A children's rehabilitation clinic needs a powered lower-limb exoskeleton with a wheeled balance frame, for children who can't stand or walk unaided. The legs carry the child over level floors while the frame steadies the trunk, so that the child's hands stay free. One therapist straps the child in on a narrow bench, has the machine raise the child to stand, and walks alongside with a tablet.

The same machine serves children about 1.0 to 1.3 m tall, so the therapist must be able to refit it between sessions with hex keys at most. It has five powered axes a leg: hip and ankle each move fore-and-aft and sideways, and the knee bends.

Pressing stop must cut motor power even if one switching device has failed. Loss of power must not drop the child. Use is indoors and dry, and IEC 80601-2-78 applies.

The maker is a small precision machine shop building 30 a year. It can't pay for moulds or dies, and two technicians assemble everything by hand.

| Need | Target or limit |
|---|---|
| Child's mass | up to 35 kg |
| Hip to knee | 250 to 320 mm |
| Knee to ankle | 240 to 310 mm |
| Child's width across the hips | 250 to 340 mm |
| Hip flexion / extension | 95° / 20° |
| Knee flexion | 100° |
| Ankle, fore-and-aft | 25° each way |
| Sideways weight shift at hip and ankle, child strapped in | 5° each way |
| Walking speed | up to 0.4 m/s |
| Mass, complete | 21 kg |
| Running time | 2.5 h at 60 W mean |
| Clear doorway to pass | 650 mm |
| Frame length, castors in any position | 1,000 mm |
| Room temperature | 0 to 40 °C |

**Design reasoning**

**What the legs must hold**

I budget 14 kg for the exoskeleton and 7 kg for the frame. Child and exoskeleton then weigh 480 N. Springs in the frame, described below, take 83 N of that at the longest legs, which leaves 397 N.

- **Knee, walking.** On one leg with the knee bent 20°, the knee stands about 56 mm ahead of the ankle: 397 × 0.056 = 22 N m, or 17 N m rms over a stance of 60% of the stride.
- **Hip and knee, rising.** The springs now give 200 N, so each leg lifts 140 N. Over a 330 mm thigh, hip and knee share 46 N m.
- **Hip, swinging.** A leg of about 9.6 kg raised 40° needs about 20 N m.
- **Ankle, fore-and-aft.** Weight on the ball of the foot, 100 mm ahead, asks for 40 N m briefly.
- **Hip, sideways.** With the leg vertical, the shoe's middle lies 65 mm inboard of the axis: 26 N m. When the longest leg leans 5° inward with its sole flat, that grows to 125 mm: 50 N m.
- **Ankle, sideways.** The shoe's middle is 38.5 mm inboard of the axis: 15 N m.

**Three large swings, two small ones**

A ball screw on a 50 mm arm is light and strong, but over a 120° knee its lever falls to 25 mm at both ends. One of those ends is the straight leg that carries the child. Its 87 mm stroke would also compete with the telescope for a short thigh. So hip pitch, knee and ankle pitch get a flat motor and a strain wave gear inside a 76 mm drum.

A 70 W motor gives 0.13 × 160 × 0.67 = 14 N m, which is too little. The 100 W, 0.19 N m motor gives 20 N m. A 60 N m peak takes about 16 A, which the boards allow for two seconds. At 180°/s the motor turns at 4,800 rpm. It is rated for 5,200 at 24 V, so the 22.2 V pack leaves hardly any margin.

The sideways axes swing 35° at most, so there the screw wins: its lever stays above 46 mm. A 70 W motor, a 3 to 1 belt and a 3 mm lead give 34 N m after losses. The drum's rated 20 N m is below the hip's 26. The lean's 50 N m is above the screw drive's rating too, and draws on its 75 N m peak.

**Letting the foot land softly**

A rigid gear would take the full shock of each heel strike on its teeth. Instead, motor and circular spline float on their own bearing and react through a 46.5 mm lever on four springs. At 159 N/mm each, that is 24 N m per degree. The stops come at 2.1 mm, or 62 N m, just past the peak. The springs are preloaded by 2.2 mm, so that none goes slack. That is only 0.1 mm over the travel, less than their free length varies, so they must be sorted by length or shimmed. A Hall sensor reads the carriage's travel, and so the torque.

Four 4 mm dowels on a 24 mm circle carry the output, 1,250 N each at peak. The fork turns in two thin-section bearings 41 mm apart. At the 5° lean the shoe stands about 157 mm inboard of the hip drum, which loads that drum's worse bearing with about 1.7 kN; it is rated at 4 kN.

**One leg for many children**

Exchangeable links would mean eight lengths each for thigh and shank. A slider in a channel gives 90 mm of travel instead. A cam lever clamps it, and a screw's dog point enters a hole every 10 mm, so a lever left open can't let the leg shorten. Peak torque and the side load of a 5° lean together give about 180 MPa at a lock hole, against a yield of about 480 MPa for 7075-T6. That leaves out the hole's notch: its fatigue life, with the side load returning at every step, has to be worked out.

The hip units slide on two 19 mm titanium tubes. The units pass behind the spine and, at the narrowest setting, stand 1.4 mm apart. The foot upright's holes set the ankle's height in 7.5 mm steps.

**A frame that lets the child sit**

A trunk fixed at one height can't sit: with the shortest shank, at the drawn ankle height, the hips sink about 260 mm. So the trunk rides on two stainless posts, on sleeves with acetal bushes and 267 mm of downward travel from the drawn standing height. With the ankle at its lowest setting, that ends just over 20 mm short of a level thigh.

Counterweights for the exoskeleton would add 14 kg. A long compression spring inside each post draws its sleeve up by a cord instead. At 0.18 N/mm it gives 70 N at the drawn height and 118 N at the bottom.

Seated and empty, the two springs outweigh the exoskeleton. A second collar on each post is therefore clamped down onto the sleeve before the child is strapped in or taken out. Once the child stands and they are slid up under the sleeves, the lower collars catch the trunk if the legs give way. If all 480 N hang there, a crossbar sees about 90 MPa in bending and torsion at its knob's hole, before any shock.

The posts stand 662 mm apart. A fixed frame narrow enough for the door would lose 12% of its tipping lever, so crossbars and hoop slide in 40 mm a side.

**Stopping without dropping**

Friction brakes would add mass at every joint. Instead, the stop button opens two cut-offs in series, a transistor switch and a relay, and both are read back. The button has a contact for each, as a single one that stuck would keep both closed. For each leg a braking relay, which closes without power, then shorts the leg's drive rail through a resistor, so the motors brake the descent. Were that left to the cut-off relay, one stuck closed would lose the braking.

**Thirty a year without moulds**

Shells, links and cheeks are milled from 7075 plate. The drums split in the middle, so each half's inside is open to the cutter, and pocket corners have 2.4 mm radii. Link channels open toward the child, and a laser-cut keeper closes each at its mouth. Reaction levers and roll shafts are hardened 42CrMo4.

Covers and cuff shells are sintered PA12, which allows wells, tie posts and cable bridges in one piece. Motors, gears, screws, bearings, castors, sandals and harness are bought.

**Wires across moving joints**

Three boards a leg sit near their motors, so only power and a CAN pair run from the trunk down to the shank. Looms cross the joints in braided loops behind the leg, tied at both ends. The ankle roll loom has 340 mm between ties, to follow the shank's travel and the ankle's swing.

**Building and reaching it**

Motor, gear and lever go together as a cartridge, which the two shells close round. Springs and threaded plugs enter from outside. The pad of the link above, the lower link and its cheeks follow, then the looms and hood. Last, the exoskeleton is lowered onto both posts, the upper collars, lift springs and sheaves go in, and the hoop closes them.

Two screws each hold a sensor cap, the hood that comes off after it, and a thigh or shank board's cover; looms tied to a hood or cover are untied first. The battery sits behind four screws and normally charges in place, in about seven hours.

**Check against the brief**

- **Child of 35 kg:** to be tested. The loads fit the drives' rated or peak torque, but the excess mass below can add up to 12% when rising, and the motors' heat and the collars' grip are unproven.
- **Leg lengths:** met, 240 to 330 and 230 to 320 mm.
- **Hip width:** met at the hip axis, 240 to 350 mm between the hoods. From about 50 mm below it the thigh channels' covers stand 16 mm further in on each side, so the fit of the broadest thighs is to be tested. The widest setting leaves 318 mm there; if that pinches, the thigh links must move outboard.
- **Hip, knee, ankle pitch:** met for each axis alone, 110°/30°, 120° and 30° each way. With the hip straight the controller stops the knee at 110°, and sooner with the hip extended, to keep the ankle drive off the hip unit.
- **Sideways 5°:** the axes reach it, 10° in and 25° out at the hip and 16° each way at the ankle. The hip axis lies 74 mm outboard of the child's leg, so the cuffs creep 1.3 mm per degree. Comfort is to be tested. A one-legged lean's 50 N m exceeds the hip drive's rated 34, so how long it can be held must be calculated.
- **0.4 m/s:** to be tested. A 0.3 m step takes 0.75 s; bending the knee 60° and straightening it in that time needs 160°/s on average, which leaves little of the drive's 180°/s for acceleration. A smooth bend would peak at 160 × π/2 = 251°/s. So the gait bends the knee only 35°, starting as the other foot lands, which peaks at 70 / 0.75 × π/2 = 147°/s; toe clearance, and the speed on a low battery, are to be tested. At 3 V a cell the drive reaches only 180 × 18/22.2 = 146°/s, so the controller must slow the gait before then.
- **21 kg:** missed. I estimate about 24.3 kg, to be weighed, before the outriggers asked for below. I see no cheap cure: would the clinic accept the excess?
- **2.5 h at 60 W:** met in a warm room. Two strings of cells, 155 W h against 150, would leave 3% for cold and ageing, too little for either. The pack's three give 233 W h and leave 36%, for about 0.3 kg more. With a fifth lost to age, the cold may take nearly another fifth; an aged pack at 0 °C is to be tested.
- **Doorway:** met at 639 mm with the castors trailing, so about 5 mm a side. Narrowing the frame takes a hex key: where the hoop slides, its nuts are bonded to the elbows, as loose ones would also need a spanner.
- **Length:** met, 895 mm at worst.
- **0 to 40 °C:** to be tested. The enclosed motors can't hold rated torque for long; from 75 °C in the winding the controller ends a walk or crouch. How long the knee can give its 17 N m rms in a 40 °C room is still to be calculated; if too briefly, the drums need better cooling.
- **Stop and power loss:** met for cutting motor power, as either contact of the button or either cut-off may fail. The descent is to be tested, also with one braking relay stuck open: the other must then brake both legs, through their fuses. Should the braking fail altogether, the collars are left to catch the trunk. During a rise they still stand at seat height, so a way to catch a fall there must be found before release.
- **IEC 80601-2-78:** to be tested.
- **Hex keys at most:** met for leg lengths, hip width and ankle height, missed for cuffs and sandals. These come in one size, and other children need other sizes, which have to be worked out from their girths and feet. Corset and vest are drawn in one size too, and the back plate's slots shift them only 12 mm; which children they fit is open.

The light frame is the main trade-off. At the longest legs it resists only about 60 N sideways at the crossbar before a side lifts, so the hip drives must help. Stop takes that help away, so a steady trunk is missed there: each base rail needs an outrigger that folds for doorways, once the child is out; its reach has to be worked out with the drives off. When rising, the feet must be drawn back under the seat: with vertical shanks the 92 N m tipping moment nearly equals the 94 N m that holds the front castors down. So the controller refuses to rise until the hip and knee encoders show the shanks 18° off vertical, which on the longest puts the feet 100 mm further back: 280 × 0.23 = 64 N m.

The model that follows lacks the outriggers, a catch for a fall during a rise, and the other sizes of cuff and sandal. Next:

1. Work out, build in and test the outriggers and the catch for a rise, and test the stop; they hold up the machine's release.
2. Settle the mass, then draw the sizes.

design.py (build123d, millimetres) builds the pieces and their assembly, and ends with product, the parts list, where each made piece names the folder of its shop programs. Its other words: bodies: what moves as one, the first standing still; joins: how the copies of a body hold; joints: a tree, each at 0 in the pose drawn; stops: copies that meet at the end of a range; loops: pins that close a linkage; couples: gears, screws, belts and cables; rolls: how it runs on the floor; springs: their two ends; cables: drawn only; order: each copy with the way it comes from, and how far; show: about six seconds of the product at work; along: threaded on before the wire is fixed; carries: the load of its use; yearly: how many are made in a year; spec: the ratings, loads, sizes and flows of such a product; drives: what moves each axis; harnesses: wires and cables with their ends, holds and runs, cut to length. Part 1 of 4:

FILE: design.py
"""Paediatric gait exoskeleton with five powered axes a leg, in its wheeled balance frame.

The child faces -y. Pieces of a leg are drawn for the left one: x outboard, y to the rear, z up."""
from collections import defaultdict
from functools import cache, wraps
from math import acos, asin, atan2, cos, degrees, dist, hypot, pi, radians, sin, sqrt, tan

from build123d import *


# ---- Skeleton
THIGH, THIGH_MIN, SHANK, SHANK_MIN, LINK_TRAVEL = 260, 240, 230, 230, 90
HIP_X, HIP_ROLL_X = 181, 149  # middle of the hip drum; hip roll axis
KNEE_INSET = 10  # the knee lies this far inboard of the hip drum
ABDUCTION = 2.5
HIP_WIDTHS = (240, 350)
ANKLE_ROLL_X, ANKLE_ROLL_Z = -49, -38  # from the middle of the ankle drum
FOOT_Z = 62  # ankle roll axis over the floor
HIP_OFFSET = HIP_X - HIP_ROLL_X
HIP_Z = FOOT_Z + (THIGH + SHANK - ANKLE_ROLL_Z) * cos(radians(ABDUCTION)) - (HIP_OFFSET - KNEE_INSET + ANKLE_ROLL_X) * sin(radians(ABDUCTION))
HIP_ROLL, HIP_PITCH, KNEE, ANKLE_PITCH, ANKLE_ROLL = (-10, 25), (-30, 110), (0, 120), (-30, 30), (-16, 16)

# ---- Flat motor and short-cup strain wave set, size 20
MOTOR_D, MOTOR_L, MOTOR_PILOT, MOTOR_PCD, MOTOR_LEAD_Z = 43, 27, 12, 22, -2.35
PITCH_MOTOR_D = 45  # 0.19 N m x 160 x 0.67 for the gear's losses gives 20 N m at the joint
MOTOR_SHAFT, MOTOR_SHAFT_L, MOTOR_FLAT, MOTOR_ANGLES = 4, 11, 1.5, (60, 180, 300)
RATIO, SPLINE_D, SPLINE_W, SPLINE_PCD, CUP_D, GEAR_L, BOSS_D, BOSS_T, BOSS_PCD = 160, 70, 6, 62, 51, 14, 32, 4.5, 24
SPLINE_ANGLES, LEVER_ANGLES, LEVER_DOWELS, BOSS_ANGLES = range(60, 330, 30), (-30, 0, 30), (-15, 15), range(0, 360, 60)
BOSS_DOWELS = (30, 150, 210, 330)  # between the boss's screws; they carry the output torque
RIM_D, RIM_H = 72, 2  # the carrier's pilot for the circular spline
SEAL_CORD, SEAL_BORE, SEAL_W = 1.5, 72.6, 2.2  # an O-ring round the circular spline keeps the grease in
RING_BORE, RING_D, RING_W = 50.8, 63.5, 6.35  # thin-section bearings, 2 x 2.5 x 0.25 inch
PRESS = 0.02  # interference of bearing seats and pins
BOND = 0.03  # play for retaining compound
HUB_D = RING_BORE - BOND  # hubs slip into their bearings, so that nothing is pressed through the balls

# ---- Pitch joint: x along its axis, the spring box upward
DRUM_D, GAP, SHELL_X, SHELL_Y, SHELL_TOP = 76, 2.5, 23.7, 25, 61
DRUM_RIM, DRUM_EDGE = DRUM_D - 1.2, (55, 305)
CHEEK_D, CHEEK_IN, CHEEK_OUT = 73, 24, 28
BASE_Y, BASE_TOP, BASE_BOTTOM = 16, -38.6, -50
CHEEK_SCREWS, SPIGOT_D, SPIGOT_H = [(-9.5, -44), (9.5, -44)], 8, 2.5  # spigots round the output cheek's screws carry the torque
EAR_SCREWS, EAR_Y, LAND_Y, LAND_X = [(-17.5, -44), (17.5, -44)], 23.7, 22, -12  # the idler cheek straddles the slider
FLANGE_X, SPLINE_X, NECK_D, LEAD_ANGLE, OUTPUT_FLOOR, MAGNET_X = 2.3, 5, 53.6, 60, 23, 25.8
LEVER_R, LEVER_T, ROLLER_D, SPRING_TRAVEL = 46.5, 3.42, 6, 2.1
POCKET_X, POCKET_Y, POCKET_H = 19.3, 22, 17
CARRIAGE_T, CARRIAGE_X, ROLLER_X, ROLLER_FILLET, GUIDE_X, GUIDE_D, GUIDE_L = 6.2, 25.5, 2.8, 0.5, 11, 6, 36
SPRING_D, SPRING_WIRE, SPRING_COILS, SPRING_FREE = 15, 3, 3, 21.1  # four of 159 N/mm reach their stops at 62 N m
PLUG_D, PLUG_PITCH, PLUG_L, PLUG_KEY, PLUG_SOCKET = 18, 1, 11, 5, 3.5
SPRING_L = POCKET_Y - CARRIAGE_T / 2
SHELL_SCREWS, SHELL_DOWELS = [(-20.3, 34.3), (20.3, 34.3), (-12, 58), (12, 58)], [(-21, 58), (21, 58)]
FOLD = 60  # the fork's base folds to this angle from the spring box, and lands on its side
STOP_LUG_T, STOP_LUG_W, STOP_LUG_R = 4, 12, 32  # at the other ends a lug of the fork meets a block in the gap
STOP_R, STOP_T, STOP_PINS, STOP_NOSES = 34.9, 4.2, (-10, 10), (-27, 37)  # degrees from a block's middle to its dowels, and to the fork at each end
STOP_SEATS = (123, 143, 217, 237)  # where a block's middle can stand, from the spring box
MAGNET_D, MAGNET_H, ANGLE_MAGNET_H, LEAD_HOLE, LEAD_SLOT = 4, 2, 4, 4.6, 2.9
HOOD_IN, HOOD_OUT, HOOD_FRONT, HOOD_BOTTOM, HOOD_TOP, HOOD_CREST, HOOD_WALL = 28.5, 29.7, -39, 14, 65.5, 69, 1.5
HOOD_SCREWS, HOOD_SEAT = [(-25, 64), (-15.7, 64)], -36.5
MAST_X, MAST_T, MAST_Y, MAST_Z = -29.2, 1.6, 33, 68  # where the looms are tied to a hood
CAP_SCREWS, CAP_T = [(-15, 48), (15, 48)], 2.2
SENSOR_LOBES = [(0, 0, 8), (15.5, 50, 5.5), (-15.5, 50, 5.5)]

# ---- Links
SLIDER_IN, SLIDER_OUT, SLIDER_Y, SLIDER_TOP = -29, -14, 11, -39  # right in, a slider ends just under the drum above it
PAD_OUT, PAD_TOP = 1, 67  # the pad by which a slider or hip bracket stands on a joint
PAD_SCREWS, PAD_DOWELS = [(x, y) for x in (-20, -11.5) for y in (-18, 18)], [(-4.5, -16.5), (-4.5, 16.5)]
SLEEVE_OUT, SLEEVE_Y, SLEEVE_END, CLAMP_Z = -7, 17, 70, 84  # heights over the next axis at the shortest setting
NUT_SLOT, NUT_DEPTH, CAM_SADDLE = 10.3, 6, 15
KEEPER_T, KEEPER_H, KEEPER_SCREWS = 3.42, 15, [(y, z) for y in (-14, 14) for z in (4, 11)]
LENGTH_STEP, TICK_DEPTH = 10, 0.3
TICKS = range(SLEEVE_END + LENGTH_STEP, SLEEVE_END + LINK_TRAVEL + 1, LENGTH_STEP)
LOCK_X, LOCK_Z, LOCK_L, DOG_D, DOG_L, DOG_DEPTH = -18.5, 95, 12, 5.5, 4, 3.5  # a screw's dog point enters the slider from the rear
STRIP_TOP, STRIP_SCREWS = -52, [(-14, -68), (14, -68), (-14, -102), (14, -102)]  # the cover of the thigh's channel
BOX_OUT, BOX_Y, BOX_TOP, BOX_WALL, THIGH_BOX, SHANK_BOX = 32, 26, -49, 2, 82, 74
BOX_SCREWS = [(-10, -20.3), (-10, 20.3)]
TIE_RAIL_Y, TIE_RAIL_X = 48, 1  # the looms are tied to a rail behind the plugs
BOARD_L, BOARD_W, BOARD_T, BOARD_HOLE, BOARD_Z, BOARD_LIFT = 66, 46, 1.6, 28, -86, 3

# ---- Cuffs
SHIN_CUFF_R, SHIN_CUFF_X, SHIN_CUFF_Z, SHIN_CUFF_SPAN, SHIN_STRAPS = 42, -99, -113, (-90, 46), (-82, 24)
THIGH_CUFF_R, THIGH_CUFF_X, THIGH_CUFF_Z, THIGH_CUFF_SPAN, THIGH_STRAPS = 56, -106, -131, (-68, 38), (-66, -8)
CUFF_WALL, CUFF_BOSS, LINER_T, STRAP_T, SHIN_STRAP_W, THIGH_STRAP_W = 3, 4, 4, 3, 22, 38
HOLDER_T, HOLDER_H, HOLDER_KNOB, GROOVE = 7, 33, -42, 1.5
TUNNEL, TUNNEL_WALL, TUNNEL_PLAY = (-51, -27.5), 3, 0.1
HOLDER_SCREWS = [(y, z) for y in (-14, 14) for z in (-12.5, 12.5)]
BRACKET_T, BRACKET_H, BRACKET_L, BRACKET_LEG, BRACKET_STEP = 6, 17, 98, 48, 7
MOUNT_W, MOUNT_H, MOUNT_T, MOUNT_TAB, MOUNT_SCREW, MOUNT_SEAT = 26, 48, 10, 16, 17, 8.5
CUFF_NUT_D, CUFF_NUT_L, CUFF_NUT_HEAD, CUFF_NUT_SEAT = 6, 10, 12, 5.3  # sleeve nuts, sunk under the liner, bolt a shell to its mount
CUFF_BEAD, STRAP_RIVETS = 5, (199, 341)  # the shin shell's rolled lower rim; degrees round a thigh shell
RIVET_D, RIVET_POST, RIVET_HEAD = 4, 3.2, 9
RELIEF_W, RELIEF_R, CUFF_RIB_R = 92, 36, 50  # the thigh shell's arch behind the knee, and the rib above it

# ---- Roll axis: y along it, x along the arm, z along the screw
ARM, ARM_W, ARM_HEX, PIN_D, TANG_T = 50, 14, 12, 6, 6
ARM_HUB, ARM_EYE, ARM_PINCH, ARM_LUG, SLIT = 11.5, 6.5, -11.5, 9, 2.5
TRUNNION_X, TRUNNION_Z = 48.5, 33
CRADLE_X, CRADLE_Y, CRADLE_T, CRADLE_SCREW, CRADLE_TAPS, CRADLE_DOWELS = 28.5, 23.5, 14, 23.5, (-8.5, 8.5), (-15, 15)
TUBE_W, TUBE_END, TUBE_SEAT, TUBE_TOP, TUBE_SCREW = 30, -6, 46, 58, 11
TUBE_COLLAR, GUIDE_BUSH_D, GUIDE_BUSH_L = 32, 24, 30
PUSH_D, PUSH_TOP, PUSH_FLOOR, NUT_THREAD, NUT_NOSE, NUT_BODY = 22, 52, 11.8, 18, 8, 10
SCREW_D, SCREW_LEAD, SCREW_END, SCREW_COLLAR, THRUST_BORE, THRUST_D, THRUST_W = 10, 3, -5.2, 11.6, 8, 19, 6
PLATE_T, BELT_SPAN, BELT_SET, BELT_W, PULLEY_Z, TEETH = 2.66, 38.7, 0.7, 6, 61.2, (16, 48)
PLATE_TOP, GUARD_TOP, GUARD_SEAT, GUARD_SCREWS = TUBE_TOP + PLATE_T, 71.4, 68.2, [(21, -16), (21, 16)]
SHAFT_END, ENCODER_Y, ENCODER_SPAN, ENCODER_HOLES = 17, 21.5, (-11.5, 30), [(9, -6), (9, 6)]
GAUGE_X, TIE_POST_X, TIE_POST_Z = 22, 12, 38
ENCODER_HOLDER_T, ENCODER_BOSS, GUARD_WALL, ANKLE_GUARD_SCREWS = 3.5, 29, 1.5, [(-4, 0), (28, 0)]

# ---- Ankle and foot
ANKLE_DRIVE_Y, ANKLE_SHAFT, BUSH_D, BUSH_L, YOKE_BOSS = 82, 15, 17, 12, 22
YOKE_START, YOKE_END, HEAD_T, HEAD_LIP = 24, ANKLE_DRIVE_Y - ARM_W / 2 - 1.1, 11, 2.5
UPRIGHT_W, UPRIGHT_T, UPRIGHT_TOP, HEIGHT_STEP = 11, 24, 36, 7.5
UPRIGHT_BEVEL = 3.5, 14  # at the lowest ankle heights its top rolls clear of the drum's cheek
HEAD_SCREWS = (0, 2 * HEIGHT_STEP)
UPRIGHT_Y = YOKE_START - 1 - HEAD_T
HEEL_W, HEEL_Y, SOLE_T, STIRRUP_Z, STIRRUP_TOP, LUG_T, GRIP_T = 66, 55, 16, 6, 20, 6, 8
STIRRUP_STEP = UPRIGHT_Y + 10, 15  # behind this its top is lower, and passes under the ankle yoke
STIRRUP_X = (HEEL_W + UPRIGHT_W) / 2
STIRRUP_SCREWS, SHOE_SCREWS, SOLE_PLATE_T = (-34, -6, 6), (-25, 18), 7.94
SHOE_SCREW_Z = SOLE_T - 1 - SOLE_PLATE_T / 2

# ---- Trunk, z from the hip axis
BRACKET_END, HIP_FLANGE_D, HIP_FLANGE_T, HIP_BOLT, TENON_W, TENON_H = 108, 34, 10, 9, 8, 3
HIP_BORE, HIP_RING_D, HIP_RING_W, HIP_HOLLOW = 25, 37, 10, (16, 48)  # bearings 3805
BLOCK_FRONT, BLOCK_WEB, BLOCK_FACE, BLOCK_REAR, BARREL_IN, BARREL_OUT = 119, 145.5, 148, 163, -88, -12
HIP_DRIVE_Y, HIP_DRIVE_TILT = BLOCK_REAR + CRADLE_Y, 90 + sum(HIP_ROLL) / 2
UNIT_IN, UNIT_OUT, UNIT_BOTTOM, UNIT_TOP, UNIT_REAR = -117, 23, -62, 79, HIP_DRIVE_Y + 31
UNIT_SCREWS, UNIT_BOSS, UNIT_SEAT, HIP_BOARD_X = [(-110.5, -55.5), (-110.5, 72.5), (15, 71)], BLOCK_FACE + 4, BLOCK_FACE + 8, -58
HIP_BOARD_Z, WEB_WINDOW, FINGER_Y = -11, (-52, -22, -58, -48), 142  # plugs and looms stay inside the cover, above the seat
WIDTH_STOCK, WIDTH_WALL, WIDTH_D, WIDTH_BORE = 19.05, 2.1, 19, 19.08
WIDTH_L, WIDTH_Y, WIDTH_ROWS, WIDTH_SCREW, WIDTH_BOSS = 274, 132, (-34, 34), -76, BLOCK_FRONT - 3
WIDTH_RANGE = [width / 2 - (HIP_X - HOOD_OUT) for width in HIP_WIDTHS]
SPINE_W, BACK_Y, BACK_T, SPINE_SCREWS = 24, 93, 4.76, (24, 64, 104)
HARNESS_SCREWS = [(x, z) for x in (-32, 32) for z in (70, 290)]
PACK_W, PACK_BOTTOM, PACK_TOP, PACK_REAR, PACK_WALL = 180, 122, 276, 156, 2.5
PACK_SCREWS = [(x, z) for x in (-45, 45) for z in (207, 264)]
LID_SCREWS = [(x, z) for x in (-82, 82) for z in (PACK_BOTTOM + 8, PACK_TOP - 8)]
BATTERY, BATTERY_Z = (114, 58.5, 70), 127
MAIN_L, MAIN_W, MAIN_Z, MAIN_Y = 140, 60, 237, 102
MAIN_HOLES = [(0, -5), *[(x, y) for x in (-66, 66) for y in (-26, 26)]]
STOP_X, SWITCH_X, JACK_X, PANEL_Y = 60, -62, -38, 132
LOOM_X, LOOM_Y, WEB_HOLE, WEB_TIES, GROMMET_D = 70, 112, (-97, 60), [(-97, 25), (-106, -30)], 13
HEAD_Z, STEM_T, STEM_SCREWS, HEADREST_SCREWS = 440, 6.35, (294, 316), (425, 455)

# ---- Frame
POST_X, POST_Y, POST_D, POST_WALL, POST_FOOT, POST_TOP = 331, 150, 25.4, 1.5, 138, 1155
RAIL_Z, RAIL_WALL, CASTOR_Y, RAIL_END = 122, 2, 380, 16
TEE_W, TEE_TOP, PINCH_X, PINCH_Y, PINCH_Z, TEE_SCREW = 37, 175, 23, 10, 161, 24
TEE_PIN_D, TEE_PIN_Z = 8, 150  # a pin through tee and post keeps the rail from swivelling
SKID_W, SKID_L, SKID_SCREW = 32, 60, 38
CASTOR_H, CASTOR_TRAIL, WHEEL_D, WHEEL_W = 100, 30, 75, 25
GLIDE_D, GLIDE_BORE, GLIDE_SEAT, GLIDE_NECK, GLIDE_BOTTOM, GLIDE_L, GLIDE_LIP = 44.45, 38.45, 39, 42.5, 468, 252, 3
CROSS_Z, CROSS_D, CROSS_WALL, CROSS_L, CROSS_TUBE_D, CROSS_TUBE_WALL, CROSS_TUBE_L = 691, 22.225, 2.5, 200, 28.575, 3.1, 352
SADDLE_D, SADDLE_H, SOCKET_D, SOCKET_L, SOCKET_DEEP, SOCKET_SCREW, SOCKET_EYE, EYE_D = 57, 56, 36, 40, 34, 56, 42, 7
CROSS_END = POST_X - SADDLE_D / 2 - SOCKET_L + SOCKET_DEEP
REST_D, REST_H, REST_LUG, REST_BOLT, REST_SLIT = 38, 18, 7.5, 28, 4.5  # the collars between which the sleeves ride
BUFFER_T = 5
COLLAR_X, COLLAR_L, DOOR_STEP = 168, 16, 40  # each side slides in one step to pass a 650 mm doorway
INDEX_HOLES, INDEX_D = (77, 94), 4  # in a crossbar, from its post
COLLAR_LUG, COLLAR_BOLT, CROSS_SLIT = 9, 25, 40
HOOP_D, HOOP_WALL, HOOP_R, HOOP_Z, HOOP_LAP, HOOP_TUBE_L, HOOP_SCREW = 28.575, 1.4, 70, 1250, 50, 260, 100
HOOP_BOLTS = POST_TOP - HOOP_LAP + 12, POST_TOP - 12
# A spring in each post draws its sleeve up by a cord, with 70 N standing and 120 N seated. The two nearly carry the exoskeleton's own weight,
# and keep the front castors down while the child rises from a seat
LIFT_SPRING_D, LIFT_WIRE, LIFT_COILS, LIFT_FREE, LIFT_SPRING_L = 21, 2, 130, 950, 560  # greased, and guided by the post's bore
SLUG_L, SLUG_STEM, SLUG_EYE, CORD_D, SHEAVE_R, SHEAVE_W, SHEAVE_Z = 14, 11, 4.5, 3, 15.5, 6, 1080
SHEAVE_BLOCK, SHEAVE_BLOCK_W, SHEAVE_SCREW = (1050, 1098), 36, 1056
SPRING_SEAT_Z, SPRING_SEAT_L, CORD_BORE = 1044, 18, 8
SLUG_Z, POST_BORE = SPRING_SEAT_Z - LIFT_SPRING_L, POST_D - 2 * POST_WALL

# ---- Sockets
DRIVE_SOCKET, BUS_SOCKET = 13.75, 28.3  # to each side of a joint board's middle
BUS_PINS, INSOLE_PINS = ["+24V", "GND", "CANH", "+24V", "GND", "CANL"], ["GND", "+3V3", "FOOT_SDA", "FOOT_SCL"]
DRIVE_PINS = ["GND", "W_{}", "V_{}", "U_{}", "+5V", "GND", "+3V3", "NTC_{}", "H1_{}", "H2_{}", "H3_{}", "ANGLE_{}", "FORCE_{}", "GND"]
SENSOR_PINS, GAUGE_PINS = ["+3V3", "GND", "ANGLE", "FORCE"], ["+3V3", "GND", "SENSE_P", "SENSE_N"]

PITCH = {2.5: 0.45, 3: 0.5, 4: 0.7, 5: 0.8, 6: 1, 8: 1.25, 10: 1.5}
CLEAR = {2.5: 2.9, 3: 3.4, 4: 4.5, 5: 5.5, 6: 6.6}
X, Y, Z = Vector(1, 0, 0), Vector(0, 1, 0), Vector(0, 0, 1)
CUT, KEEP = Mode.SUBTRACT, Mode.INTERSECT


# ---- Sketches
def polar(r, angles):
    return [(r * cos(radians(a)), r * sin(radians(a))) for a in angles]


def outline(*corners):
    """A polygon; a third number rounds that corner."""
    area = sum(a[0] * b[1] - a[1] * b[0] for a, b in zip(corners, corners[1:] + corners[:1]))
    with BuildSketch() as sketch:
        Polygon(*[c[:2] for c in corners[::1 if area > 0 else -1]], align=None)
        for u, v, r in (c for c in corners if len(c) > 2):
            fillet(sketch.vertices().sort_by_distance((u, v, 0))[0], r)
    return sketch.sketch


def symmetric(*corners):
    """An outline from the corners of its right half."""
    return outline(*corners, *[(-c[0], *c[1:]) for c in corners[::-1] if c[0]])


def oblong(u0, u1, v0, v1, r=0):
    with BuildSketch() as sketch:
        with Locations(((u0 + u1) / 2, (v0 + v1) / 2)):
            Rectangle(abs(u1 - u0), abs(v1 - v0))
        if r:
            fillet(sketch.vertices(), r)
    return sketch.sketch


def discs(d, centres=((0, 0),), bore=0):
    with BuildSketch() as sketch:
        with Locations(*centres):
            Circle(d / 2)
            if bore:
                Circle(bore / 2, mode=CUT)
    return sketch.sketch


def lobes(*circles, grow=0):
    """What a band drawn anticlockwise round circles (u, v, radius) encloses."""
    circles = [(u, v, r + grow) for u, v, r in circles]
    pairs = list(zip(circles, circles[1:] + circles[:1]))
    normals = [atan2(b[1] - a[1], b[0] - a[0]) - acos((a[2] - b[2]) / dist(a[:2], b[:2])) for a, b in pairs]
    rim = lambda c, t: (c[0] + c[2] * cos(t), c[1] + c[2] * sin(t))
    with BuildSketch() as sketch:
        with BuildLine():
            for (a, b), come, go in zip(pairs, normals[-1:] + normals, normals):
                ThreePointArc(rim(a, come), rim(a, come + (go - come) % (2 * pi) / 2), rim(a, go))
                Line(rim(a, go), rim(b, go))
        make_face()
    return sketch.sketch


def slot(a, b, width):
    return lobes((*a, width / 2), (*b, width / 2))


def hexagon(flats):
    with BuildSketch() as sketch:
        RegularPolygon(flats / 2, 6, major_radius=False)
    return sketch.sketch


def oval(a, b, wall=0):
    with BuildSketch() as sketch:
        Ellipse(a, b)
        if wall:
            Ellipse(a - wall, b - wall, mode=CUT)
    return sketch.sketch


# ---- Features, used inside a BuildPart
def pad(sketch, axis, start, end, mode=Mode.ADD):
    """Extrudes a sketch between two places on an axis; it lies in (y, z), (x, z) or (x, y)."""
    plane, way = {"x": (Plane.YZ.offset(start), X), "y": (Plane.XZ.offset(-start), Y), "z": (Plane.XY.offset(start), Z)}[axis]
    extrude(plane * sketch, abs(end - start), dir=way if end > start else -way, mode=mode)


def spun(*steps, mode=Mode.ADD):
    """Revolves a profile of (diameter, z) about the z axis."""
    revolve(Plane.XZ * outline(*[(s[0] / 2, *s[1:]) for s in steps]), Axis.Z, mode=mode)
    TURNED[-1] = TURNED[-1] or steps


def on(axis, level, spots):
    """Spots of a sketch as points on the face at that level."""
    return [{"x": (level, u, v), "y": (u, level, v), "z": (u, v, level)}[axis] for u, v in spots]


DRILLED, TURNED = [], []  # hole table and turned profile of each piece that is being built


def holes(points, way, d, depth, blind=False, fit=False, thread=0, sink=0, flat=False):
    """Holes from points along way. fit: reamed or bored H7; thread: its pitch; sink: the mouth's diameter at 90 degrees; flat: with a flat floor."""
    core = round(d - thread, 2 if d < 4 else 1) if thread else round(d - (0.1 if d < 5 else 0.2), 1) if fit and d < 13 else d
    drilled = depth + (0 if flat or not blind else 2 * thread if thread else 0.8 * fit)
    steps = [(0, 0), *([(sink, 0), (d, (sink - d) / 2)] if sink else [(d, 0)])]
    if blind and not flat:
        steps += [(d, depth), (core, depth)] * (core < d) + [(core, drilled), (0, drilled + core / 2 / tan(radians(59)))]
    else:
        steps += [(d, depth), (0, depth)]
    with BuildPart() as cutter:
        spun(*steps)
    add([Plane(p, z_dir=way).location * cutter.part for p in points], mode=CUT)
    DRILLED[-1] += [dict(at=tuple(p), way=tuple(way), d=d, depth=depth, core=core, drilled=drilled, blind=blind or flat, fit=fit, thread=thread, sink=sink, flat=flat) for p in points]


def tapped(points, way, m, depth, blind=True, pitch=None):
    holes(points, way, m, depth, blind, thread=pitch or PITCH[m])


def countersunk(points, way, m, depth):
    holes(points, way, CLEAR[m], depth, sink=2.24 * m)  # ISO 10642 heads


def seat(point, way, d, depth):
    """A bored seat with its lead-in and shoulder."""
    holes([point], way, d, depth, fit=True, flat=True, sink=d + 0.8)


def piece(make):
    """Builds a piece once, and hands its hole table and profile on with it."""
    @cache
    @wraps(make)
    def built(*sizes):
        DRILLED.append([])
        TURNED.append(())
        part = make(*sizes)
        part.holes, part.profile = DRILLED.pop(), TURNED.pop()
        return part
    return built


def other_hand(part):
    flip = lambda v: (v[0], -v[1], v[2])
    DRILLED[-1] += [dict(h, at=flip(h["at"]), way=flip(h["way"])) for h in part.holes]
    with BuildPart() as twin:
        mirror(part, Plane.XZ)
    return twin.part


# ---- Pitch joint
def gap_chamfer(side, rim, way):
    """Chamfers a drum's edge (way 1) or its bore (-1) at the gap, from the diameter rim and as far round as the spring box."""
    with BuildPart(mode=Mode.PRIVATE) as bevel:
        revolve(Plane.XZ.rotated((0, 0, DRUM_EDGE[0])) * outline((rim / 2, 0), (rim / 2 + way, 1), (rim / 2 + 2 * way, 0)), Axis.Z, DRUM_EDGE[1] - DRUM_EDGE[0])
    add(Plane((side * GAP, 0, 0), x_dir=Z, z_dir=side * X).location * bevel.part, mode=CUT)


def shell_body(side):
    """One drum with its half of the spring box; side 1 is the outer one."""
    face, travel = side * SHELL_X, SPRING_TRAVEL - 0.2
    with BuildSketch() as keyhole:
        Circle(DRUM_D / 2)
        add(oblong(-SHELL_Y, SHELL_Y, 0, SHELL_TOP, 1))
        fillet(keyhole.vertices().filter_by_position(Axis.Y, 10, DRUM_D / 2), 5)
    pad(keyhole.sketch, "x", 0, face)
    pad(symmetric((45, -45), (45, 30), (20, 30), (15.5, 34.5), (15.5, LEVER_R)), "x", 0, side * GAP, CUT)
    pad(oblong(-POCKET_Y, POCKET_Y, LEVER_R - POCKET_H / 2, LEVER_R + POCKET_H / 2, 2.4), "x", 0, side * POCKET_X, CUT)
    pad(slot((-travel, LEVER_R), (travel, LEVER_R), ROLLER_D + 0.4), "x", 0, face, CUT)  # its ends stop the carriage
    for end in (1, -1):
        tapped([(side * GUIDE_X, end * SHELL_Y, LEVER_R)], -end * Y, PLUG_D, SHELL_Y - POCKET_Y + 2.2, pitch=PLUG_PITCH)
    gap_chamfer(side, DRUM_RIM, 1)
    seat((face, 0, 0), -side * X, RING_D - PRESS, RING_W)
    holes(on("x", 0, SHELL_DOWELS), side * X, 3.03 if side > 0 else 3, 4.3, blind=True, fit=True, sink=3.6)  # the dowels stay in the inner shell


@piece
def make_gear_shell():
    with BuildPart() as shell:
        shell_body(1)
        pad(discs(SPLINE_D + 1), "x", 0, 14.5, CUT)
        pad(discs(SEAL_BORE + 0.8), "x", 0, GAP, CUT)
        holes([(GAP, 0, 0)], X, SEAL_BORE, SPLINE_X + RIM_H + SEAL_W - GAP, fit=True, flat=True)
        gap_chamfer(1, SEAL_BORE + 0.8, -1)
        pad(discs(RING_D - 3), "x", 0, SHELL_X, CUT)
        pad(discs(7, CAP_SCREWS), "x", SHELL_X, HOOD_IN)
        tapped(on("x", HOOD_IN, CAP_SCREWS), -X, 3, HOOD_IN - POCKET_X, blind=False)
        holes(on("x", 0, SHELL_SCREWS), X, CLEAR[3], SHELL_X)
    return shell.part


@piece
def make_motor_shell():
    with BuildPart() as shell:
        shell_body(-1)
        pad(discs(RING_D - 3), "x", 0, -SHELL_X, CUT)
        seat((-GAP, 0, 0), -X, RING_D - PRESS, RING_W)
        tapped(on("x", 0, SHELL_SCREWS), -X, 3, 7.5)
        holes([(-GAP, y, z) for z, y in polar(STOP_R, sorted({middle + pin for middle in STOP_SEATS for pin in STOP_PINS}))], -X, 4 - PRESS, 8.3, blind=True, fit=True)
        holes(on("z", SHELL_TOP, PAD_DOWELS), -Z, 4.03, SHELL_TOP - LEVER_R - POCKET_H / 2, fit=True, sink=4.6)
        tapped(on("z", SHELL_TOP, PAD_SCREWS), -Z, 4, 7.2)
    return shell.part


@piece
def make_stop_block():
    """Stands on two dowels in the gap between the drums, either way up"""
    with BuildSketch() as sector:
        add(discs(DRUM_D, bore=RING_D - 1.5))
        for nose, side in zip(STOP_NOSES, (-1, 1)):
            add(Rot(0, 0, nose) * oblong(-DRUM_D, DRUM_D, -side * STOP_LUG_W / 2, side * DRUM_D), mode=CUT)
    with BuildPart() as block:
        pad(sector.sketch, "z", -STOP_T / 2, STOP_T / 2)
        holes(on("z", STOP_T / 2, polar(STOP_R, STOP_PINS)), -Z, 4 + BOND, STOP_T, fit=True)
    return block.part


@piece
def make_motor_carrier():
    """Centres motor and circular spline on each other, and floats in the motor shell"""
    end, rim, room, pilot = -GAP - RING_W - 0.6, SPLINE_X + RIM_H, PITCH_MOTOR_D + 1, SPLINE_D + 0.02
    with BuildPart() as carrier:
        spun((MOTOR_PILOT + 0.02, SPLINE_X), (pilot, SPLINE_X), (pilot, rim - 0.3), (pilot + 0.6, rim), (RIM_D, rim), (RIM_D, FLANGE_X), (NECK_D, FLANGE_X), (NECK_D, -GAP), (HUB_D, -GAP),
             (HUB_D, end + 0.5), (HUB_D - 1, end), (room, end), (room, FLANGE_X), (MOTOR_PILOT + 0.02, FLANGE_X))
        countersunk(on("z", SPLINE_X, polar(MOTOR_PCD / 2, [a + LEAD_ANGLE for a in MOTOR_ANGLES])), -Z, 3, SPLINE_X - FLANGE_X)
        countersunk(on("z", FLANGE_X, polar(SPLINE_PCD / 2, SPLINE_ANGLES)), Z, 3, SPLINE_X - FLANGE_X)
        holes(on("z", FLANGE_X, polar(SPLINE_PCD / 2, LEVER_ANGLES)), Z, CLEAR[3], SPLINE_X - FLANGE_X)
        holes(on("z", FLANGE_X, polar(SPLINE_PCD / 2, LEVER_DOWELS)), Z, 4 - PRESS, SPLINE_X - FLANGE_X, fit=True)
        for angle in (LEAD_ANGLE, -LEAD_ANGLE):  # the motor's leads slide down a slot, and leave to the front in either leg
            way = X.rotate(Axis.Z, angle)
            holes([way * NECK_D / 2 + Z * (FLANGE_X + MOTOR_LEAD_Z)], -way, LEAD_HOLE, 5)
            pad(Rot(0, 0, angle) * oblong(0, NECK_D, -LEAD_SLOT / 2, LEAD_SLOT / 2), "z", end, FLANGE_X + MOTOR_LEAD_Z, CUT)
    return carrier.part


@piece
def make_reaction_lever(slot_w=ROLLER_D + 0.1):
    """Passes the circular spline's torque to the spring carriage"""
    with BuildPart() as lever:
        pad(discs(SPLINE_D + 0.8, bore=NECK_D + 0.2), "z", 0, LEVER_T)
        pad(outline((0, 0), *polar(60, (-38, 38))), "z", 0, LEVER_T, KEEP)
        pad(outline((30, -12), (LEVER_R + 5, -7.5, 2), (LEVER_R + 5, 7.5, 2), (30, 12)), "z", 0, LEVER_T)
        pad(slot((LEVER_R - 0.5, 0), (LEVER_R + 9, 0), slot_w), "z", 0, LEVER_T, CUT)
        countersunk(on("z", 0, polar(SPLINE_PCD / 2, LEVER_ANGLES)), Z, 3, LEVER_T)
        holes(on("z", 0, polar(SPLINE_PCD / 2, LEVER_DOWELS)), Z, 4 + BOND, LEVER_T, fit=True)
    return lever.part


@piece
def make_spring_carriage():
    """Its neck runs in the lever's slot, its flats seat the four springs"""
    half = [(ROLLER_D, ROLLER_X, ROLLER_FILLET), (SPRING_D - 1, ROLLER_X), (SPRING_D - 1, POCKET_X - 0.6), (ROLLER_D, POCKET_X - 0.6, ROLLER_FILLET), (ROLLER_D, CARRIAGE_X - 0.4), (ROLLER_D - 0.8, CARRIAGE_X), (0, CARRIAGE_X)]
    with BuildPart() as carriage:
        spun(*half, *[(d, -z, *r) for d, z, *r in half[::-1]])
        pad(oblong(-9, 9, -CARRIAGE_T / 2, CARRIAGE_T / 2), "z", -30, 30, KEEP)
        holes(on("y", CARRIAGE_T / 2, [(0, -GUIDE_X), (0, GUIDE_X)]), -Y, GUIDE_D + 0.2, CARRIAGE_T, sink=GUIDE_D + 0.8)
        holes([(0, 0, CARRIAGE_X)], -Z, MAGNET_D + 0.1, MAGNET_H, flat=True)
    return carriage.part


@piece
def make_series_spring():
    with BuildPart() as spring:
        pad(discs(SPRING_D, bore=SPRING_D - 2 * SPRING_WIRE), "z", 0, SPRING_L)
    return spring.part


@piece
def make_spring_plug():
    """Screwed in flush, it preloads its spring and carries the end of a guide rod"""
    back, spigot = POCKET_Y - SHELL_Y, SPRING_D - 2 * SPRING_WIRE - 0.4
    with BuildPart() as plug:
        spun((0, -PLUG_L), (spigot - 0.8, -PLUG_L), (spigot, 0.4 - PLUG_L), (spigot, back), (PLUG_D, back), (PLUG_D, 0), (0, 0))
        holes([(0, 0, -PLUG_L)], Z, GUIDE_D + 0.1, PLUG_L - SHELL_Y + GUIDE_L / 2 + 0.3, flat=True)
        holes([(0, 0, 0)], -Z, PLUG_KEY - 0.1, PLUG_SOCKET + 1, flat=True)
        pad(hexagon(PLUG_KEY), "z", -PLUG_SOCKET, 0, CUT)
    return plug.part


def cheek_body(half_width, bolts):
    """A fork's cheek with its bearing hub: z along the joint's axis and away from its middle, x up."""
    hub = SHELL_X - RING_W
    with BuildSketch() as plate:
        Circle(CHEEK_D / 2)
        add(oblong(BASE_BOTTOM - 0.6, 0, -half_width, half_width, 2))
        fillet(plate.vertices().filter_by_position(Axis.X, -CHEEK_D / 2, -10), 7)
    pad(plate.sketch, "z", CHEEK_IN, CHEEK_OUT)
    spun((0, hub), (HUB_D - 0.8, hub), (HUB_D, hub + 0.4), (HUB_D, SHELL_X), (NECK_D, SHELL_X), (NECK_D, CHEEK_IN), (0, CHEEK_IN))
    countersunk([(z, y, CHEEK_OUT) for y, z in bolts], -Z, 5, CHEEK_OUT - CHEEK_IN)


@piece
def make_output_cheek():
    hub, face, spigots = SHELL_X - RING_W, SPLINE_X + GEAR_L, [(z, y) for y, z in CHEEK_SCREWS]
    with BuildPart() as cheek:
        pad(discs(SPIGOT_D - 0.02, spigots), "z", CHEEK_IN - SPIGOT_H, CHEEK_IN)
        cheek_body(BASE_Y, CHEEK_SCREWS)
        holes(on("z", CHEEK_IN - SPIGOT_H, spigots), Z, CLEAR[5], SPIGOT_H)
        seat((0, 0, hub), Z, BOSS_D + 0.02, face - hub)  # pilot of the flexspline's boss
        pad(discs(40, bore=9), "z", OUTPUT_FLOOR, CHEEK_OUT, CUT)
        pad(discs(12), "z", MAGNET_X, CHEEK_OUT, CUT)
        holes([(0, 0, MAGNET_X)], -Z, MAGNET_D + 0.1, ANGLE_MAGNET_H, flat=True)
        holes(on("z", OUTPUT_FLOOR, polar(BOSS_PCD / 2, BOSS_ANGLES)), -Z, CLEAR[4], OUTPUT_FLOOR - face)
        holes(on("z", face, polar(BOSS_PCD / 2, BOSS_DOWELS)), Z, 4 - PRESS, OUTPUT_FLOOR - face, fit=True)
    return cheek.part


@piece
def make_idler_cheek():
    with BuildPart() as cheek:
        cheek_body(EAR_Y, EAR_SCREWS)
        pad(oblong(BASE_BOTTOM - 9, SLIDER_TOP + 3.5, -SLIDER_Y - 0.4, SLIDER_Y + 0.4, 3.5), "z", CHEEK_IN, CHEEK_OUT, CUT)
        pad(discs(PITCH_MOTOR_D + 1.2), "z", 0, CHEEK_OUT - 2, CUT)
        with BuildSketch(Plane.XY.offset(CHEEK_OUT)):  # vents over the motor
            for r, sweep in ((7, 70), (12, 90), (17, 100)):
                with PolarLocations(0, 3):
                    SlotArc(Edge.make_circle(r, start_angle=10, end_angle=10 + sweep).rotate(Axis.Z, -10 - sweep / 2), 2.6)
        extrude(amount=-2, mode=CUT)
    return cheek.part


@piece
def make_left_hood():
    """Covers the spring box; the looms run along its inner wall to the mast."""
    with BuildPart() as hood:
        pad(outline((-HOOD_OUT, HOOD_BOTTOM), (HOOD_OUT, HOOD_BOTTOM), (HOOD_OUT, HOOD_TOP, 1.5), (PAD_OUT + 3, HOOD_TOP), (PAD_OUT, HOOD_CREST, 1), (-HOOD_OUT, HOOD_CREST, 1.5)), "y", HOOD_FRONT, SHELL_Y)
        chamfer(hood.faces().sort_by(Axis.Y)[0].edges().filter_by_position(Axis.Z, HOOD_BOTTOM + 1, HOOD_CREST + 1), 0.7)
        pad(oblong(-HOOD_IN, HOOD_IN, 0, HOOD_TOP - HOOD_WALL), "y", HOOD_FRONT + HOOD_WALL, SHELL_Y, CUT)
        pad(oblong(-HOOD_OUT, PAD_OUT + 0.3, SHELL_TOP - 0.3, HOOD_CREST), "y", -SHELL_Y, SHELL_Y, CUT)
        pad(oblong(0, 9, HOOD_TOP, HOOD_CREST), "y", -SHELL_Y, SHELL_Y, CUT)
        pad(oblong(-HOOD_IN, -11, SHELL_TOP - 0.3, HOOD_TOP), "y", HOOD_FRONT + HOOD_WALL, -SHELL_Y)
        pad(discs(CHEEK_D + 1), "x", -HOOD_OUT, -HOOD_IN, CUT)
        pad(outline((HOOD_FRONT + 2, HOOD_BOTTOM), (0, -17, 16), (SHELL_Y, 3, 12), (SHELL_Y, HOOD_BOTTOM)), "x", HOOD_IN, HOOD_OUT)
        pad(lobes(*SENSOR_LOBES, grow=0.5), "x", HOOD_IN, HOOD_OUT, CUT)
        pad(outline((SHELL_Y - 8, 50), (SHELL_Y, 50), (MAST_Y + 3, 58), (MAST_Y + 3, MAST_Z + 6, 2), (MAST_Y - 4, MAST_Z + 6, 2), (MAST_Y - 4, 60), (SHELL_Y - 8, 60)), "x", MAST_X - MAST_T, MAST_X)
        holes(on("y", -SHELL_Y, HOOD_SCREWS), -Y, CLEAR[2.5], 14)
        pad(discs(5, HOOD_SCREWS), "y", HOOD_FRONT, HOOD_SEAT, CUT)
    return hood.part


@piece
def make_right_hood():
    return other_hand(make_left_hood())


@piece
def make_sensor_cap():
    with BuildPart() as cap:
        pad(lobes(*SENSOR_LOBES, grow=2.5), "z", 0, CAP_T)
        chamfer(cap.faces().sort_by(Axis.Z)[-1].edges(), 1.2)
        countersunk(on("z", CAP_T, CAP_SCREWS), -Z, 3, CAP_T)
    return cap.part


@piece
def make_pitch_encoder_board():
    """Reads the joint's angle on its axis, and the spring carriage's travel"""
    with BuildPart() as board:
        pad(lobes(*SENSOR_LOBES), "z", 0, HOOD_OUT - HOOD_IN)
        holes(on("z", 0, CAP_SCREWS), Z, 3.2, 2)
    return board.part


# ---- Links
def pad_holes():
    holes(on("z", SHELL_TOP, PAD_SCREWS), Z, CLEAR[4], PAD_TOP - SHELL_TOP)
    holes(on("z", SHELL_TOP, PAD_DOWELS), Z, 4 - PRESS, PAD_TOP - SHELL_TOP, fit=True, sink=4.6)
    for end in (1, -1):
        tapped(on("y", end * SHELL_Y, HOOD_SCREWS), -end * Y, 2.5, 5.3)


def slider_body(shortest):
    """Drawn right out, the shank's stays 31 mm in its channel, the thigh's 41."""
    ends, top = ((0, CLAMP_Z + 0.3), (0, CLAMP_Z + LINK_TRAVEL - 0.3)), shortest + SLIDER_TOP
    with BuildPart() as slider:
        pad(symmetric((SHELL_Y, SHELL_TOP), (SHELL_Y, PAD_TOP), (SLIDER_Y, PAD_TOP, 2.5), (SLIDER_Y, top, 0.8)), "x", SLIDER_IN + 0.1, SLIDER_OUT)
        pad(oblong(-SHELL_Y, SHELL_Y, SHELL_TOP, PAD_TOP), "x", SLIDER_OUT, PAD_OUT)
        pad(slot(*ends, CLEAR[6]), "x", SLIDER_IN, SLIDER_OUT, CUT)  # its ends stop on the clamp's stud
        pad(slot((0, CLAMP_Z - 2), (0, CLAMP_Z + LINK_TRAVEL + 2), NUT_SLOT), "x", SLIDER_IN, SLIDER_IN + NUT_DEPTH, CUT)
        with Locations(*[((SLIDER_IN + SLIDER_OUT) / 2, y, z) for y in (-SLIDER_Y, SLIDER_Y) for z in TICKS]):
            Box(20, 2 * TICK_DEPTH, 0.8, mode=CUT)  # the scale, read at the sleeve's end
        for side in (1, -1):  # either edge is the rear one in one leg
            holes([(LOCK_X, side * SLIDER_Y, LOCK_Z + z) for z in range(0, LINK_TRAVEL + 1, LENGTH_STEP)], -side * Y, DOG_D + 0.2, DOG_DEPTH, flat=True)
        pad_holes()
    return slider.part


@piece
def make_thigh_slider():
    return slider_body(THIGH_MIN)


@piece
def make_shank_slider():
    return slider_body(SHANK_MIN)


@piece
def make_slider_keeper():
    """Closes the channel's mouth, so that a slider which is drawn right out can't prise its clamp open"""
    with BuildPart() as keeper:
        pad(oblong(-SLEEVE_Y - 1.5, SLEEVE_Y + 1.5, 0, KEEPER_H, 3), "z", 0, KEEPER_T)
        countersunk(on("z", KEEPER_T, KEEPER_SCREWS), -Z, 3, KEEPER_T)
    return keeper.part


@piece
def make_channel_cover():
    """Closes the thigh's channel toward the child."""
    bottom = THIGH_CUFF_Z + HOLDER_H / 2 + 0.5
    with BuildPart() as cover:
        pad(oblong(-SLEEVE_Y - 1.5, SLEEVE_Y + 1.5, bottom, STRIP_TOP, 3), "x", -HOLDER_T, 0)
        pad(oblong(-SLIDER_Y, SLIDER_Y, bottom + 2, STRIP_TOP - 2, 2), "x", 2 - HOLDER_T, 0, CUT)
        countersunk(on("x", -HOLDER_T, STRIP_SCREWS), X, 3, HOLDER_T)
    return cover.part


def fork_base():
    """The bar between the cheeks, with its two stops: lands that meet the spring box, and a lug in the gap."""
    fold = radians(FOLD)
    land = ((-BASE_TOP * sin(fold) - SHELL_Y) / cos(fold), BASE_TOP), (LAND_Y, -(SHELL_Y + LAND_Y * cos(fold)) / sin(fold))
    pad(oblong(-BASE_Y, BASE_Y, BASE_BOTTOM, BASE_TOP), "x", -CHEEK_IN, CHEEK_IN)
    pad(symmetric(*land, (LAND_Y, BASE_BOTTOM)), "x", -CHEEK_IN, LAND_X)
    pad(oblong(-STOP_LUG_W / 2, STOP_LUG_W / 2, BASE_TOP, -STOP_LUG_R), "x", -STOP_LUG_T / 2, STOP_LUG_T / 2)


def fork_base_holes():
    tapped(on("x", -CHEEK_IN, EAR_SCREWS), X, 5, LAND_X + CHEEK_IN - 2.5)
    holes(on("x", CHEEK_IN, CHEEK_SCREWS), -X, SPIGOT_D, SPIGOT_H + 0.3, blind=True, fit=True, sink=SPIGOT_D + 0.6)
    tapped(on("x", CHEEK_IN, CHEEK_SCREWS), -X, 5, 13.5)


def link_body(length, box, inset):
    """The fork's base, the board's shelf and the channel in which the slider runs."""
    end, floor, shelf = SLEEVE_END - length, SLEEVE_OUT - inset, BOX_TOP - box + BOX_WALL
    lower, upper = BOARD_Z - BOARD_HOLE, BOARD_Z + BOARD_HOLE
    with BuildPart() as link:
        fork_base()
        pad(symmetric((SLEEVE_Y, end), (SLEEVE_Y, BASE_BOTTOM, 4.9), (LAND_Y, BASE_BOTTOM), (LAND_Y, BASE_BOTTOM + 1)), "x", -CHEEK_IN, min(floor, LAND_X))
        pad(oblong(-SLEEVE_Y, SLEEVE_Y, end, BASE_BOTTOM - 1), "x", SLIDER_IN - inset, floor)
        pad(symmetric((SLEEVE_Y, end), (SLEEVE_Y, BASE_BOTTOM), (BASE_Y, BASE_BOTTOM + 8)), "x", -CHEEK_IN, floor)
        pad(symmetric((SLEEVE_Y, end), (SLEEVE_Y, shelf), (BOX_Y - BOX_WALL - 0.3, shelf), (BOX_Y - BOX_WALL - 0.3, shelf + 11), (SLEEVE_Y, shelf + 24, 8), (SLEEVE_Y, shelf + 30)), "x", floor - 6, floor)
        pad(oblong(-SLIDER_Y - 0.05, SLIDER_Y + 0.05, end, BASE_TOP), "x", SLIDER_IN - inset, SLIDER_OUT - inset, CUT)
        pad(discs(4.5, [(side * (SLEEVE_Y + 1.5), shelf - 1.6) for side in (1, -1)]), "x", floor - 6, floor, CUT)  # clears the corner for the cover
        pad(slot((-2, lower), (2, lower), 6.5), "x", floor, floor + BOARD_LIFT)
        pad(symmetric((5, upper - 3.5, 3), (5, BASE_BOTTOM, 8.2), (14, BASE_BOTTOM), (14, BASE_BOTTOM + 1)), "x", floor, floor + BOARD_LIFT)
        tapped(on("x", floor + BOARD_LIFT, [(0, lower), (0, upper)]), -X, 3, 5.5)
        pad(Pos(0, CLAMP_Z - length) * oblong(-BOX_Y, BOX_Y, -CAM_SADDLE / 2 - 0.05, CAM_SADDLE / 2 + 0.05), "x", floor - 1, floor, CUT)  # keys the cam lever's saddle
        holes([(floor - 1, 0, CLAMP_Z - length)], -X, 6.2, SLEEVE_OUT - SLIDER_OUT - 1)
        tapped([(x - inset, y, shelf) for x, y in BOX_SCREWS], Z, 3, 5)
        cuff = THIGH_CUFF_Z if inset else SHIN_CUFF_Z
        tapped([(SLIDER_IN - inset, y, cuff + z) for y, z in HOLDER_SCREWS], X, 3, 5.8)
        if inset:
            tapped(on("x", SLIDER_IN - inset, STRIP_SCREWS), X, 3, 5.8)
        tapped([(LOCK_X - inset, SLEEVE_Y, LOCK_Z - length)], -Y, 8, SLEEVE_Y - SLIDER_Y, blind=False)
        tapped([(SLIDER_IN - inset, y, end + z) for y, z in KEEPER_SCREWS], X, 3, 5.5)
        fork_base_holes()
    return link.part


@piece
def make_left_thigh_link():
    return link_body(THIGH_MIN, THIGH_BOX, KNEE_INSET)


@piece
def make_right_thigh_link():
    return other_hand(make_left_thigh_link())


@piece
def make_left_shank_link():
    return link_body(SHANK_MIN, SHANK_BOX, 0)


@piece
def make_right_shank_link():
    return other_hand(make_left_shank_link())


def box_cover(height, inset):
    bottom, board = BOX_TOP - height, SLEEVE_OUT - inset + BOARD_LIFT + BOARD_T
    low, high, rail = BOARD_Z - BOARD_L / 2, BOARD_Z + BOARD_L / 2, TIE_RAIL_Y + 3
    with BuildPart() as cover:
        pad(oblong(-BOX_Y, BOX_Y, bottom, BOX_TOP, 2.5), "x", SLIDER_IN, BOX_OUT - inset / 5)
        chamfer(cover.faces().sort_by(Axis.X)[-1].edges(), 1.5)
        pad(oblong(BOX_WALL - BOX_Y, BOX_Y - BOX_WALL, bottom + BOX_WALL, BOX_TOP - 1.7), "x", SLIDER_IN, BOX_OUT - inset / 5 - 1.7, CUT)
        pad(oblong(-BASE_Y - 0.3, BASE_Y + 0.3, BOX_TOP - 5, BOX_TOP), "x", SLIDER_IN, CHEEK_OUT + 0.3, CUT)
        pad(oblong(BOX_WALL - BOX_Y, BOX_Y - BOX_WALL, BOX_TOP - 5, BOX_TOP), "x", SLIDER_IN, max(LAND_X, SLEEVE_OUT - inset) + 0.3, CUT)
        pad(oblong(-SLEEVE_Y - 0.3, SLEEVE_Y + 0.3, bottom, bottom + 5), "x", SLIDER_IN, SLEEVE_OUT - inset + 0.3, CUT)
        pad(oblong(board - 0.5, board + 10.5, low, high, 1), "y", 0, BOX_Y, CUT)  # window for the plugs
        for z in (-BUS_SOCKET, -DRIVE_SOCKET, 0, DRIVE_SOCKET, BUS_SOCKET):  # a bridge for each loom's tie
            pad(outline((board - 5, BOX_Y), (board - 4, rail), (board + TIE_RAIL_X, rail), (board + TIE_RAIL_X, TIE_RAIL_Y - 3), (board - 0.5, TIE_RAIL_Y - 9), (board - 0.5, BOX_Y)), "z", BOARD_Z + z - 2, BOARD_Z + z + 2)
        pad(oblong(rail, rail + 3, BOARD_Z - BUS_SOCKET - 3.5, BOARD_Z + BUS_SOCKET + 3.5, 1.2), "x", board - 4, board + TIE_RAIL_X)
        holes([(x - inset, y, bottom) for x, y in BOX_SCREWS], Z, CLEAR[3], BOX_WALL)
    return cover.part


@piece
def make_left_thigh_cover():
    return box_cover(THIGH_BOX, KNEE_INSET)


@piece
def make_right_thigh_cover():
    return other_hand(make_left_thigh_cover())


@piece
def make_left_shank_cover():
    return box_cover(SHANK_BOX, 0)


@piece
def make_right_shank_cover():
    return other_hand(make_left_shank_cover())

@piece
def make_joint_board():
    """Controller and power stages for two motors, its sockets along the +y edge"""
    with BuildPart() as board:
        pad(oblong(-BOARD_L / 2, BOARD_L / 2, -BOARD_W / 2, BOARD_W / 2, 1), "z", 0, BOARD_T)
        holes([(-BOARD_HOLE, 0, 0), (BOARD_HOLE, 0, 0)], Z, 3.2, BOARD_T)
        holes([(side * x + k * pegs, BOARD_W / 2 - 3.2, 0) for x, pegs in ((BUS_SOCKET, 2.5), (DRIVE_SOCKET, 7.5)) for side in (1, -1) for k in (1, -1)], Z, 1.7, BOARD_T)  # Nano-Fit pegs
    return board.part


# ---- Cuffs, drawn as at the shin; at the thigh they are turned to the rear
@piece
def make_cuff_holder():
    """Bridges the link's channel. The bracket runs in a closed guide, which takes the cuff's moment; the knob only pins it."""
    roof, half = GROOVE - HOLDER_T - BRACKET_T - TUNNEL_PLAY, (BRACKET_H + TUNNEL_PLAY) / 2
    with BuildPart() as holder:
        pad(oblong(TUNNEL[0], SLEEVE_Y + 1.5, -HOLDER_H / 2, HOLDER_H / 2, 3), "x", -HOLDER_T, 0)
        pad(oblong(*TUNNEL, -half - TUNNEL_WALL - 1, half + TUNNEL_WALL + 1), "x", roof - TUNNEL_WALL, -HOLDER_T)
        pad(oblong(roof, GROOVE - HOLDER_T, -half, half), "y", TUNNEL[0], BOX_Y, CUT)
        holes([(0, HOLDER_KNOB, 0)], -X, 5.2, TUNNEL_WALL - roof)
        countersunk(on("x", -HOLDER_T, HOLDER_SCREWS), X, 3, HOLDER_T)
    return holder.part


@piece
def make_cuff_bracket():
    first = SHIN_CUFF_R + CUFF_BOSS + MOUNT_T + HOLDER_KNOB
    with BuildPart() as bracket:
        pad(outline((0, BRACKET_LEG, 1), (0, -BRACKET_T, 11), (-BRACKET_L, -BRACKET_T, 2), (-BRACKET_L, 0, 2), (-BRACKET_T, 0, 5), (-BRACKET_T, BRACKET_LEG, 1)), "z", -BRACKET_H / 2, BRACKET_H / 2)
        pad(slot((8 - BRACKET_L, 0), (-34, 0), CLEAR[5]), "y", -BRACKET_T, 0, CUT)
        tapped([(0, first + k * BRACKET_STEP, 0) for k in range(4)], -X, 5, BRACKET_T, blind=False)
    return bracket.part


@piece
def make_cuff_mount():
    front, spots = -MOUNT_T - GROOVE, [(0, -MOUNT_SCREW), (0, MOUNT_SCREW)]
    with BuildPart() as mount:
        pad(symmetric((MOUNT_W / 2, MOUNT_H / 2, 1), (MOUNT_W / 2, -MOUNT_H / 2, 1), (MOUNT_TAB / 2, -MOUNT_H / 2, 2.1), (MOUNT_TAB / 2, -MOUNT_H / 2 - 3.5, 1)), "y", front, 0)
        pad(oblong(-MOUNT_W, MOUNT_W, -BRACKET_H / 2 - 0.1, BRACKET_H / 2 + 0.1), "y", front, -MOUNT_T, CUT)
        tapped([(0, -MOUNT_T, 0)], Y, 5, MOUNT_T, blind=False)
        holes(on("y", front, spots), Y, 8, -front - MOUNT_SEAT, flat=True)
        holes(on("y", -MOUNT_SEAT, spots), Y, CLEAR[4], MOUNT_SEAT)
        holes(on("y", 0, spots), -Y, CUFF_NUT_D + 0.2, CUFF_NUT_L + 1 - CUFF_NUT_SEAT, flat=True)
    return mount.part


def relief_outline():
    return oblong(-RELIEF_W / 2, RELIEF_W / 2, THIGH_CUFF_SPAN[0] - 2 * RELIEF_R, -MOUNT_H / 2, RELIEF_R)


def knee_relief():
    """An arch, cut square through shell and liner, leaves room for the calf when the knee is right bent"""
    with BuildPart(mode=Mode.PRIVATE) as core:
        pad(discs(2 * (THIGH_CUFF_R - CUFF_WALL)), "z", THIGH_CUFF_SPAN[0] - 1, 0)
        pad(relief_outline(), "y", -THIGH_CUFF_R, 0, KEEP)
    thicken(core.faces().sort_by(Axis.Y)[0], 10, both=True, mode=CUT)


def cuff_shell(r, span, relieved=False):
    face, spots = -r - CUFF_BOSS, [(0, -MOUNT_SCREW), (0, MOUNT_SCREW)]
    with BuildPart() as cuff:
        pad(discs(2 * r), "z", *span)
        if not relieved:
            revolve(Plane.XZ * discs(CUFF_BEAD, [(r - 1, span[0] + CUFF_BEAD / 2 + 0.5)]), Axis.Z)
        pad(oblong(-2 * r, r / 3, *span, 14), "x", -2 * r, 2 * r, KEEP)
        if relieved:
            pad(discs(2 * CUFF_RIB_R, [(0, face + 0.3 + CUFF_RIB_R)]), "z", *span)
            knee_relief()
        pad(oblong(-MOUNT_W / 2, MOUNT_W / 2, -MOUNT_H / 2, MOUNT_H / 2, 3), "y", face, 0)
        pad(discs(2 * (r - CUFF_WALL)), "z", *span, CUT)
        holes(on("y", face, spots), Y, CUFF_NUT_D + 0.3, CUFF_NUT_SEAT)
        holes(on("y", face + CUFF_NUT_SEAT, spots), Y, CUFF_NUT_HEAD + 0.5, CUFF_WALL)
        for x, y in polar(1, STRAP_RIVETS * relieved):
            holes([(r * x, r * y, z + THIGH_STRAP_W / 2) for z in THIGH_STRAPS], Vector(-x, -y), RIVET_D + 0.2, CUFF_WALL + 1)
    return cuff.part


@piece
def make_shin_cuff():
    return cuff_shell(SHIN_CUFF_R, SHIN_CUFF_SPAN)


@piece
def make_thigh_cuff():
    return cuff_shell(THIGH_CUFF_R, THIGH_CUFF_SPAN, relieved=True)


LINER_WRAP = 330  # degrees; it opens opposite the shell


def liner(r, span, relieved=False):
    with BuildPart() as foam:
        section = Plane.XZ.rotated((0, 0, 270 - LINER_WRAP / 2)) * oblong(r - CUFF_WALL - LINER_T, r - CUFF_WALL, *span)
        revolve(section, Axis.Z, LINER_WRAP)
        if relieved:
            knee_relief()
    return foam.part


@piece
def make_shin_liner():
    return liner(SHIN_CUFF_R, SHIN_CUFF_SPAN)


@piece
def make_thigh_liner():
    return liner(THIGH_CUFF_R, THIGH_CUFF_SPAN, relieved=True)


# ---- Screw drive of the roll axes: z along the screw from the trunnions, the motor toward +x
TUBE_SCREWS = [(x, y) for x in (-TUBE_SCREW, TUBE_SCREW) for y in (-TUBE_SCREW, TUBE_SCREW)]
PLATE_LOBES = [(-4, 4, 14), (-4, -4, 14), (BELT_SPAN, 0, 22.5)]


@piece
def make_drive_body():
    with BuildPart() as body:
        pad(oblong(-TUBE_W / 2, TUBE_W / 2, -TUBE_W / 2, TUBE_W / 2, 4), "z", TUBE_END, TUBE_TOP)
        pad(oblong(-TUBE_COLLAR / 2, TUBE_COLLAR / 2, -TUBE_COLLAR / 2, TUBE_COLLAR / 2, 5), "z", TUBE_END, -TUBE_END)
        seat((0, 0, TUBE_END), Z, GUIDE_BUSH_D, GUIDE_BUSH_L)
        holes([(0, 0, TUBE_END + GUIDE_BUSH_L)], Z, PUSH_D + 0.5, TUBE_SEAT - 1.3 - TUBE_END - GUIDE_BUSH_L, flat=True)
        seat((0, 0, TUBE_TOP), -Z, THRUST_D - PRESS / 2, 2 * THRUST_W)
        holes([(0, 0, TUBE_SEAT)], -Z, 16, 1.3)
        tapped(on("z", TUBE_TOP, TUBE_SCREWS), -Z, 3, 6.5)
        for way in (X, Y, -X, -Y):  # the hip takes one pair, the ankle the other; the guide bush closes them all
            holes([-way * TUBE_COLLAR / 2], way, PIN_D + 2, 5, fit=True, sink=PIN_D + 2.6)
    return body.part
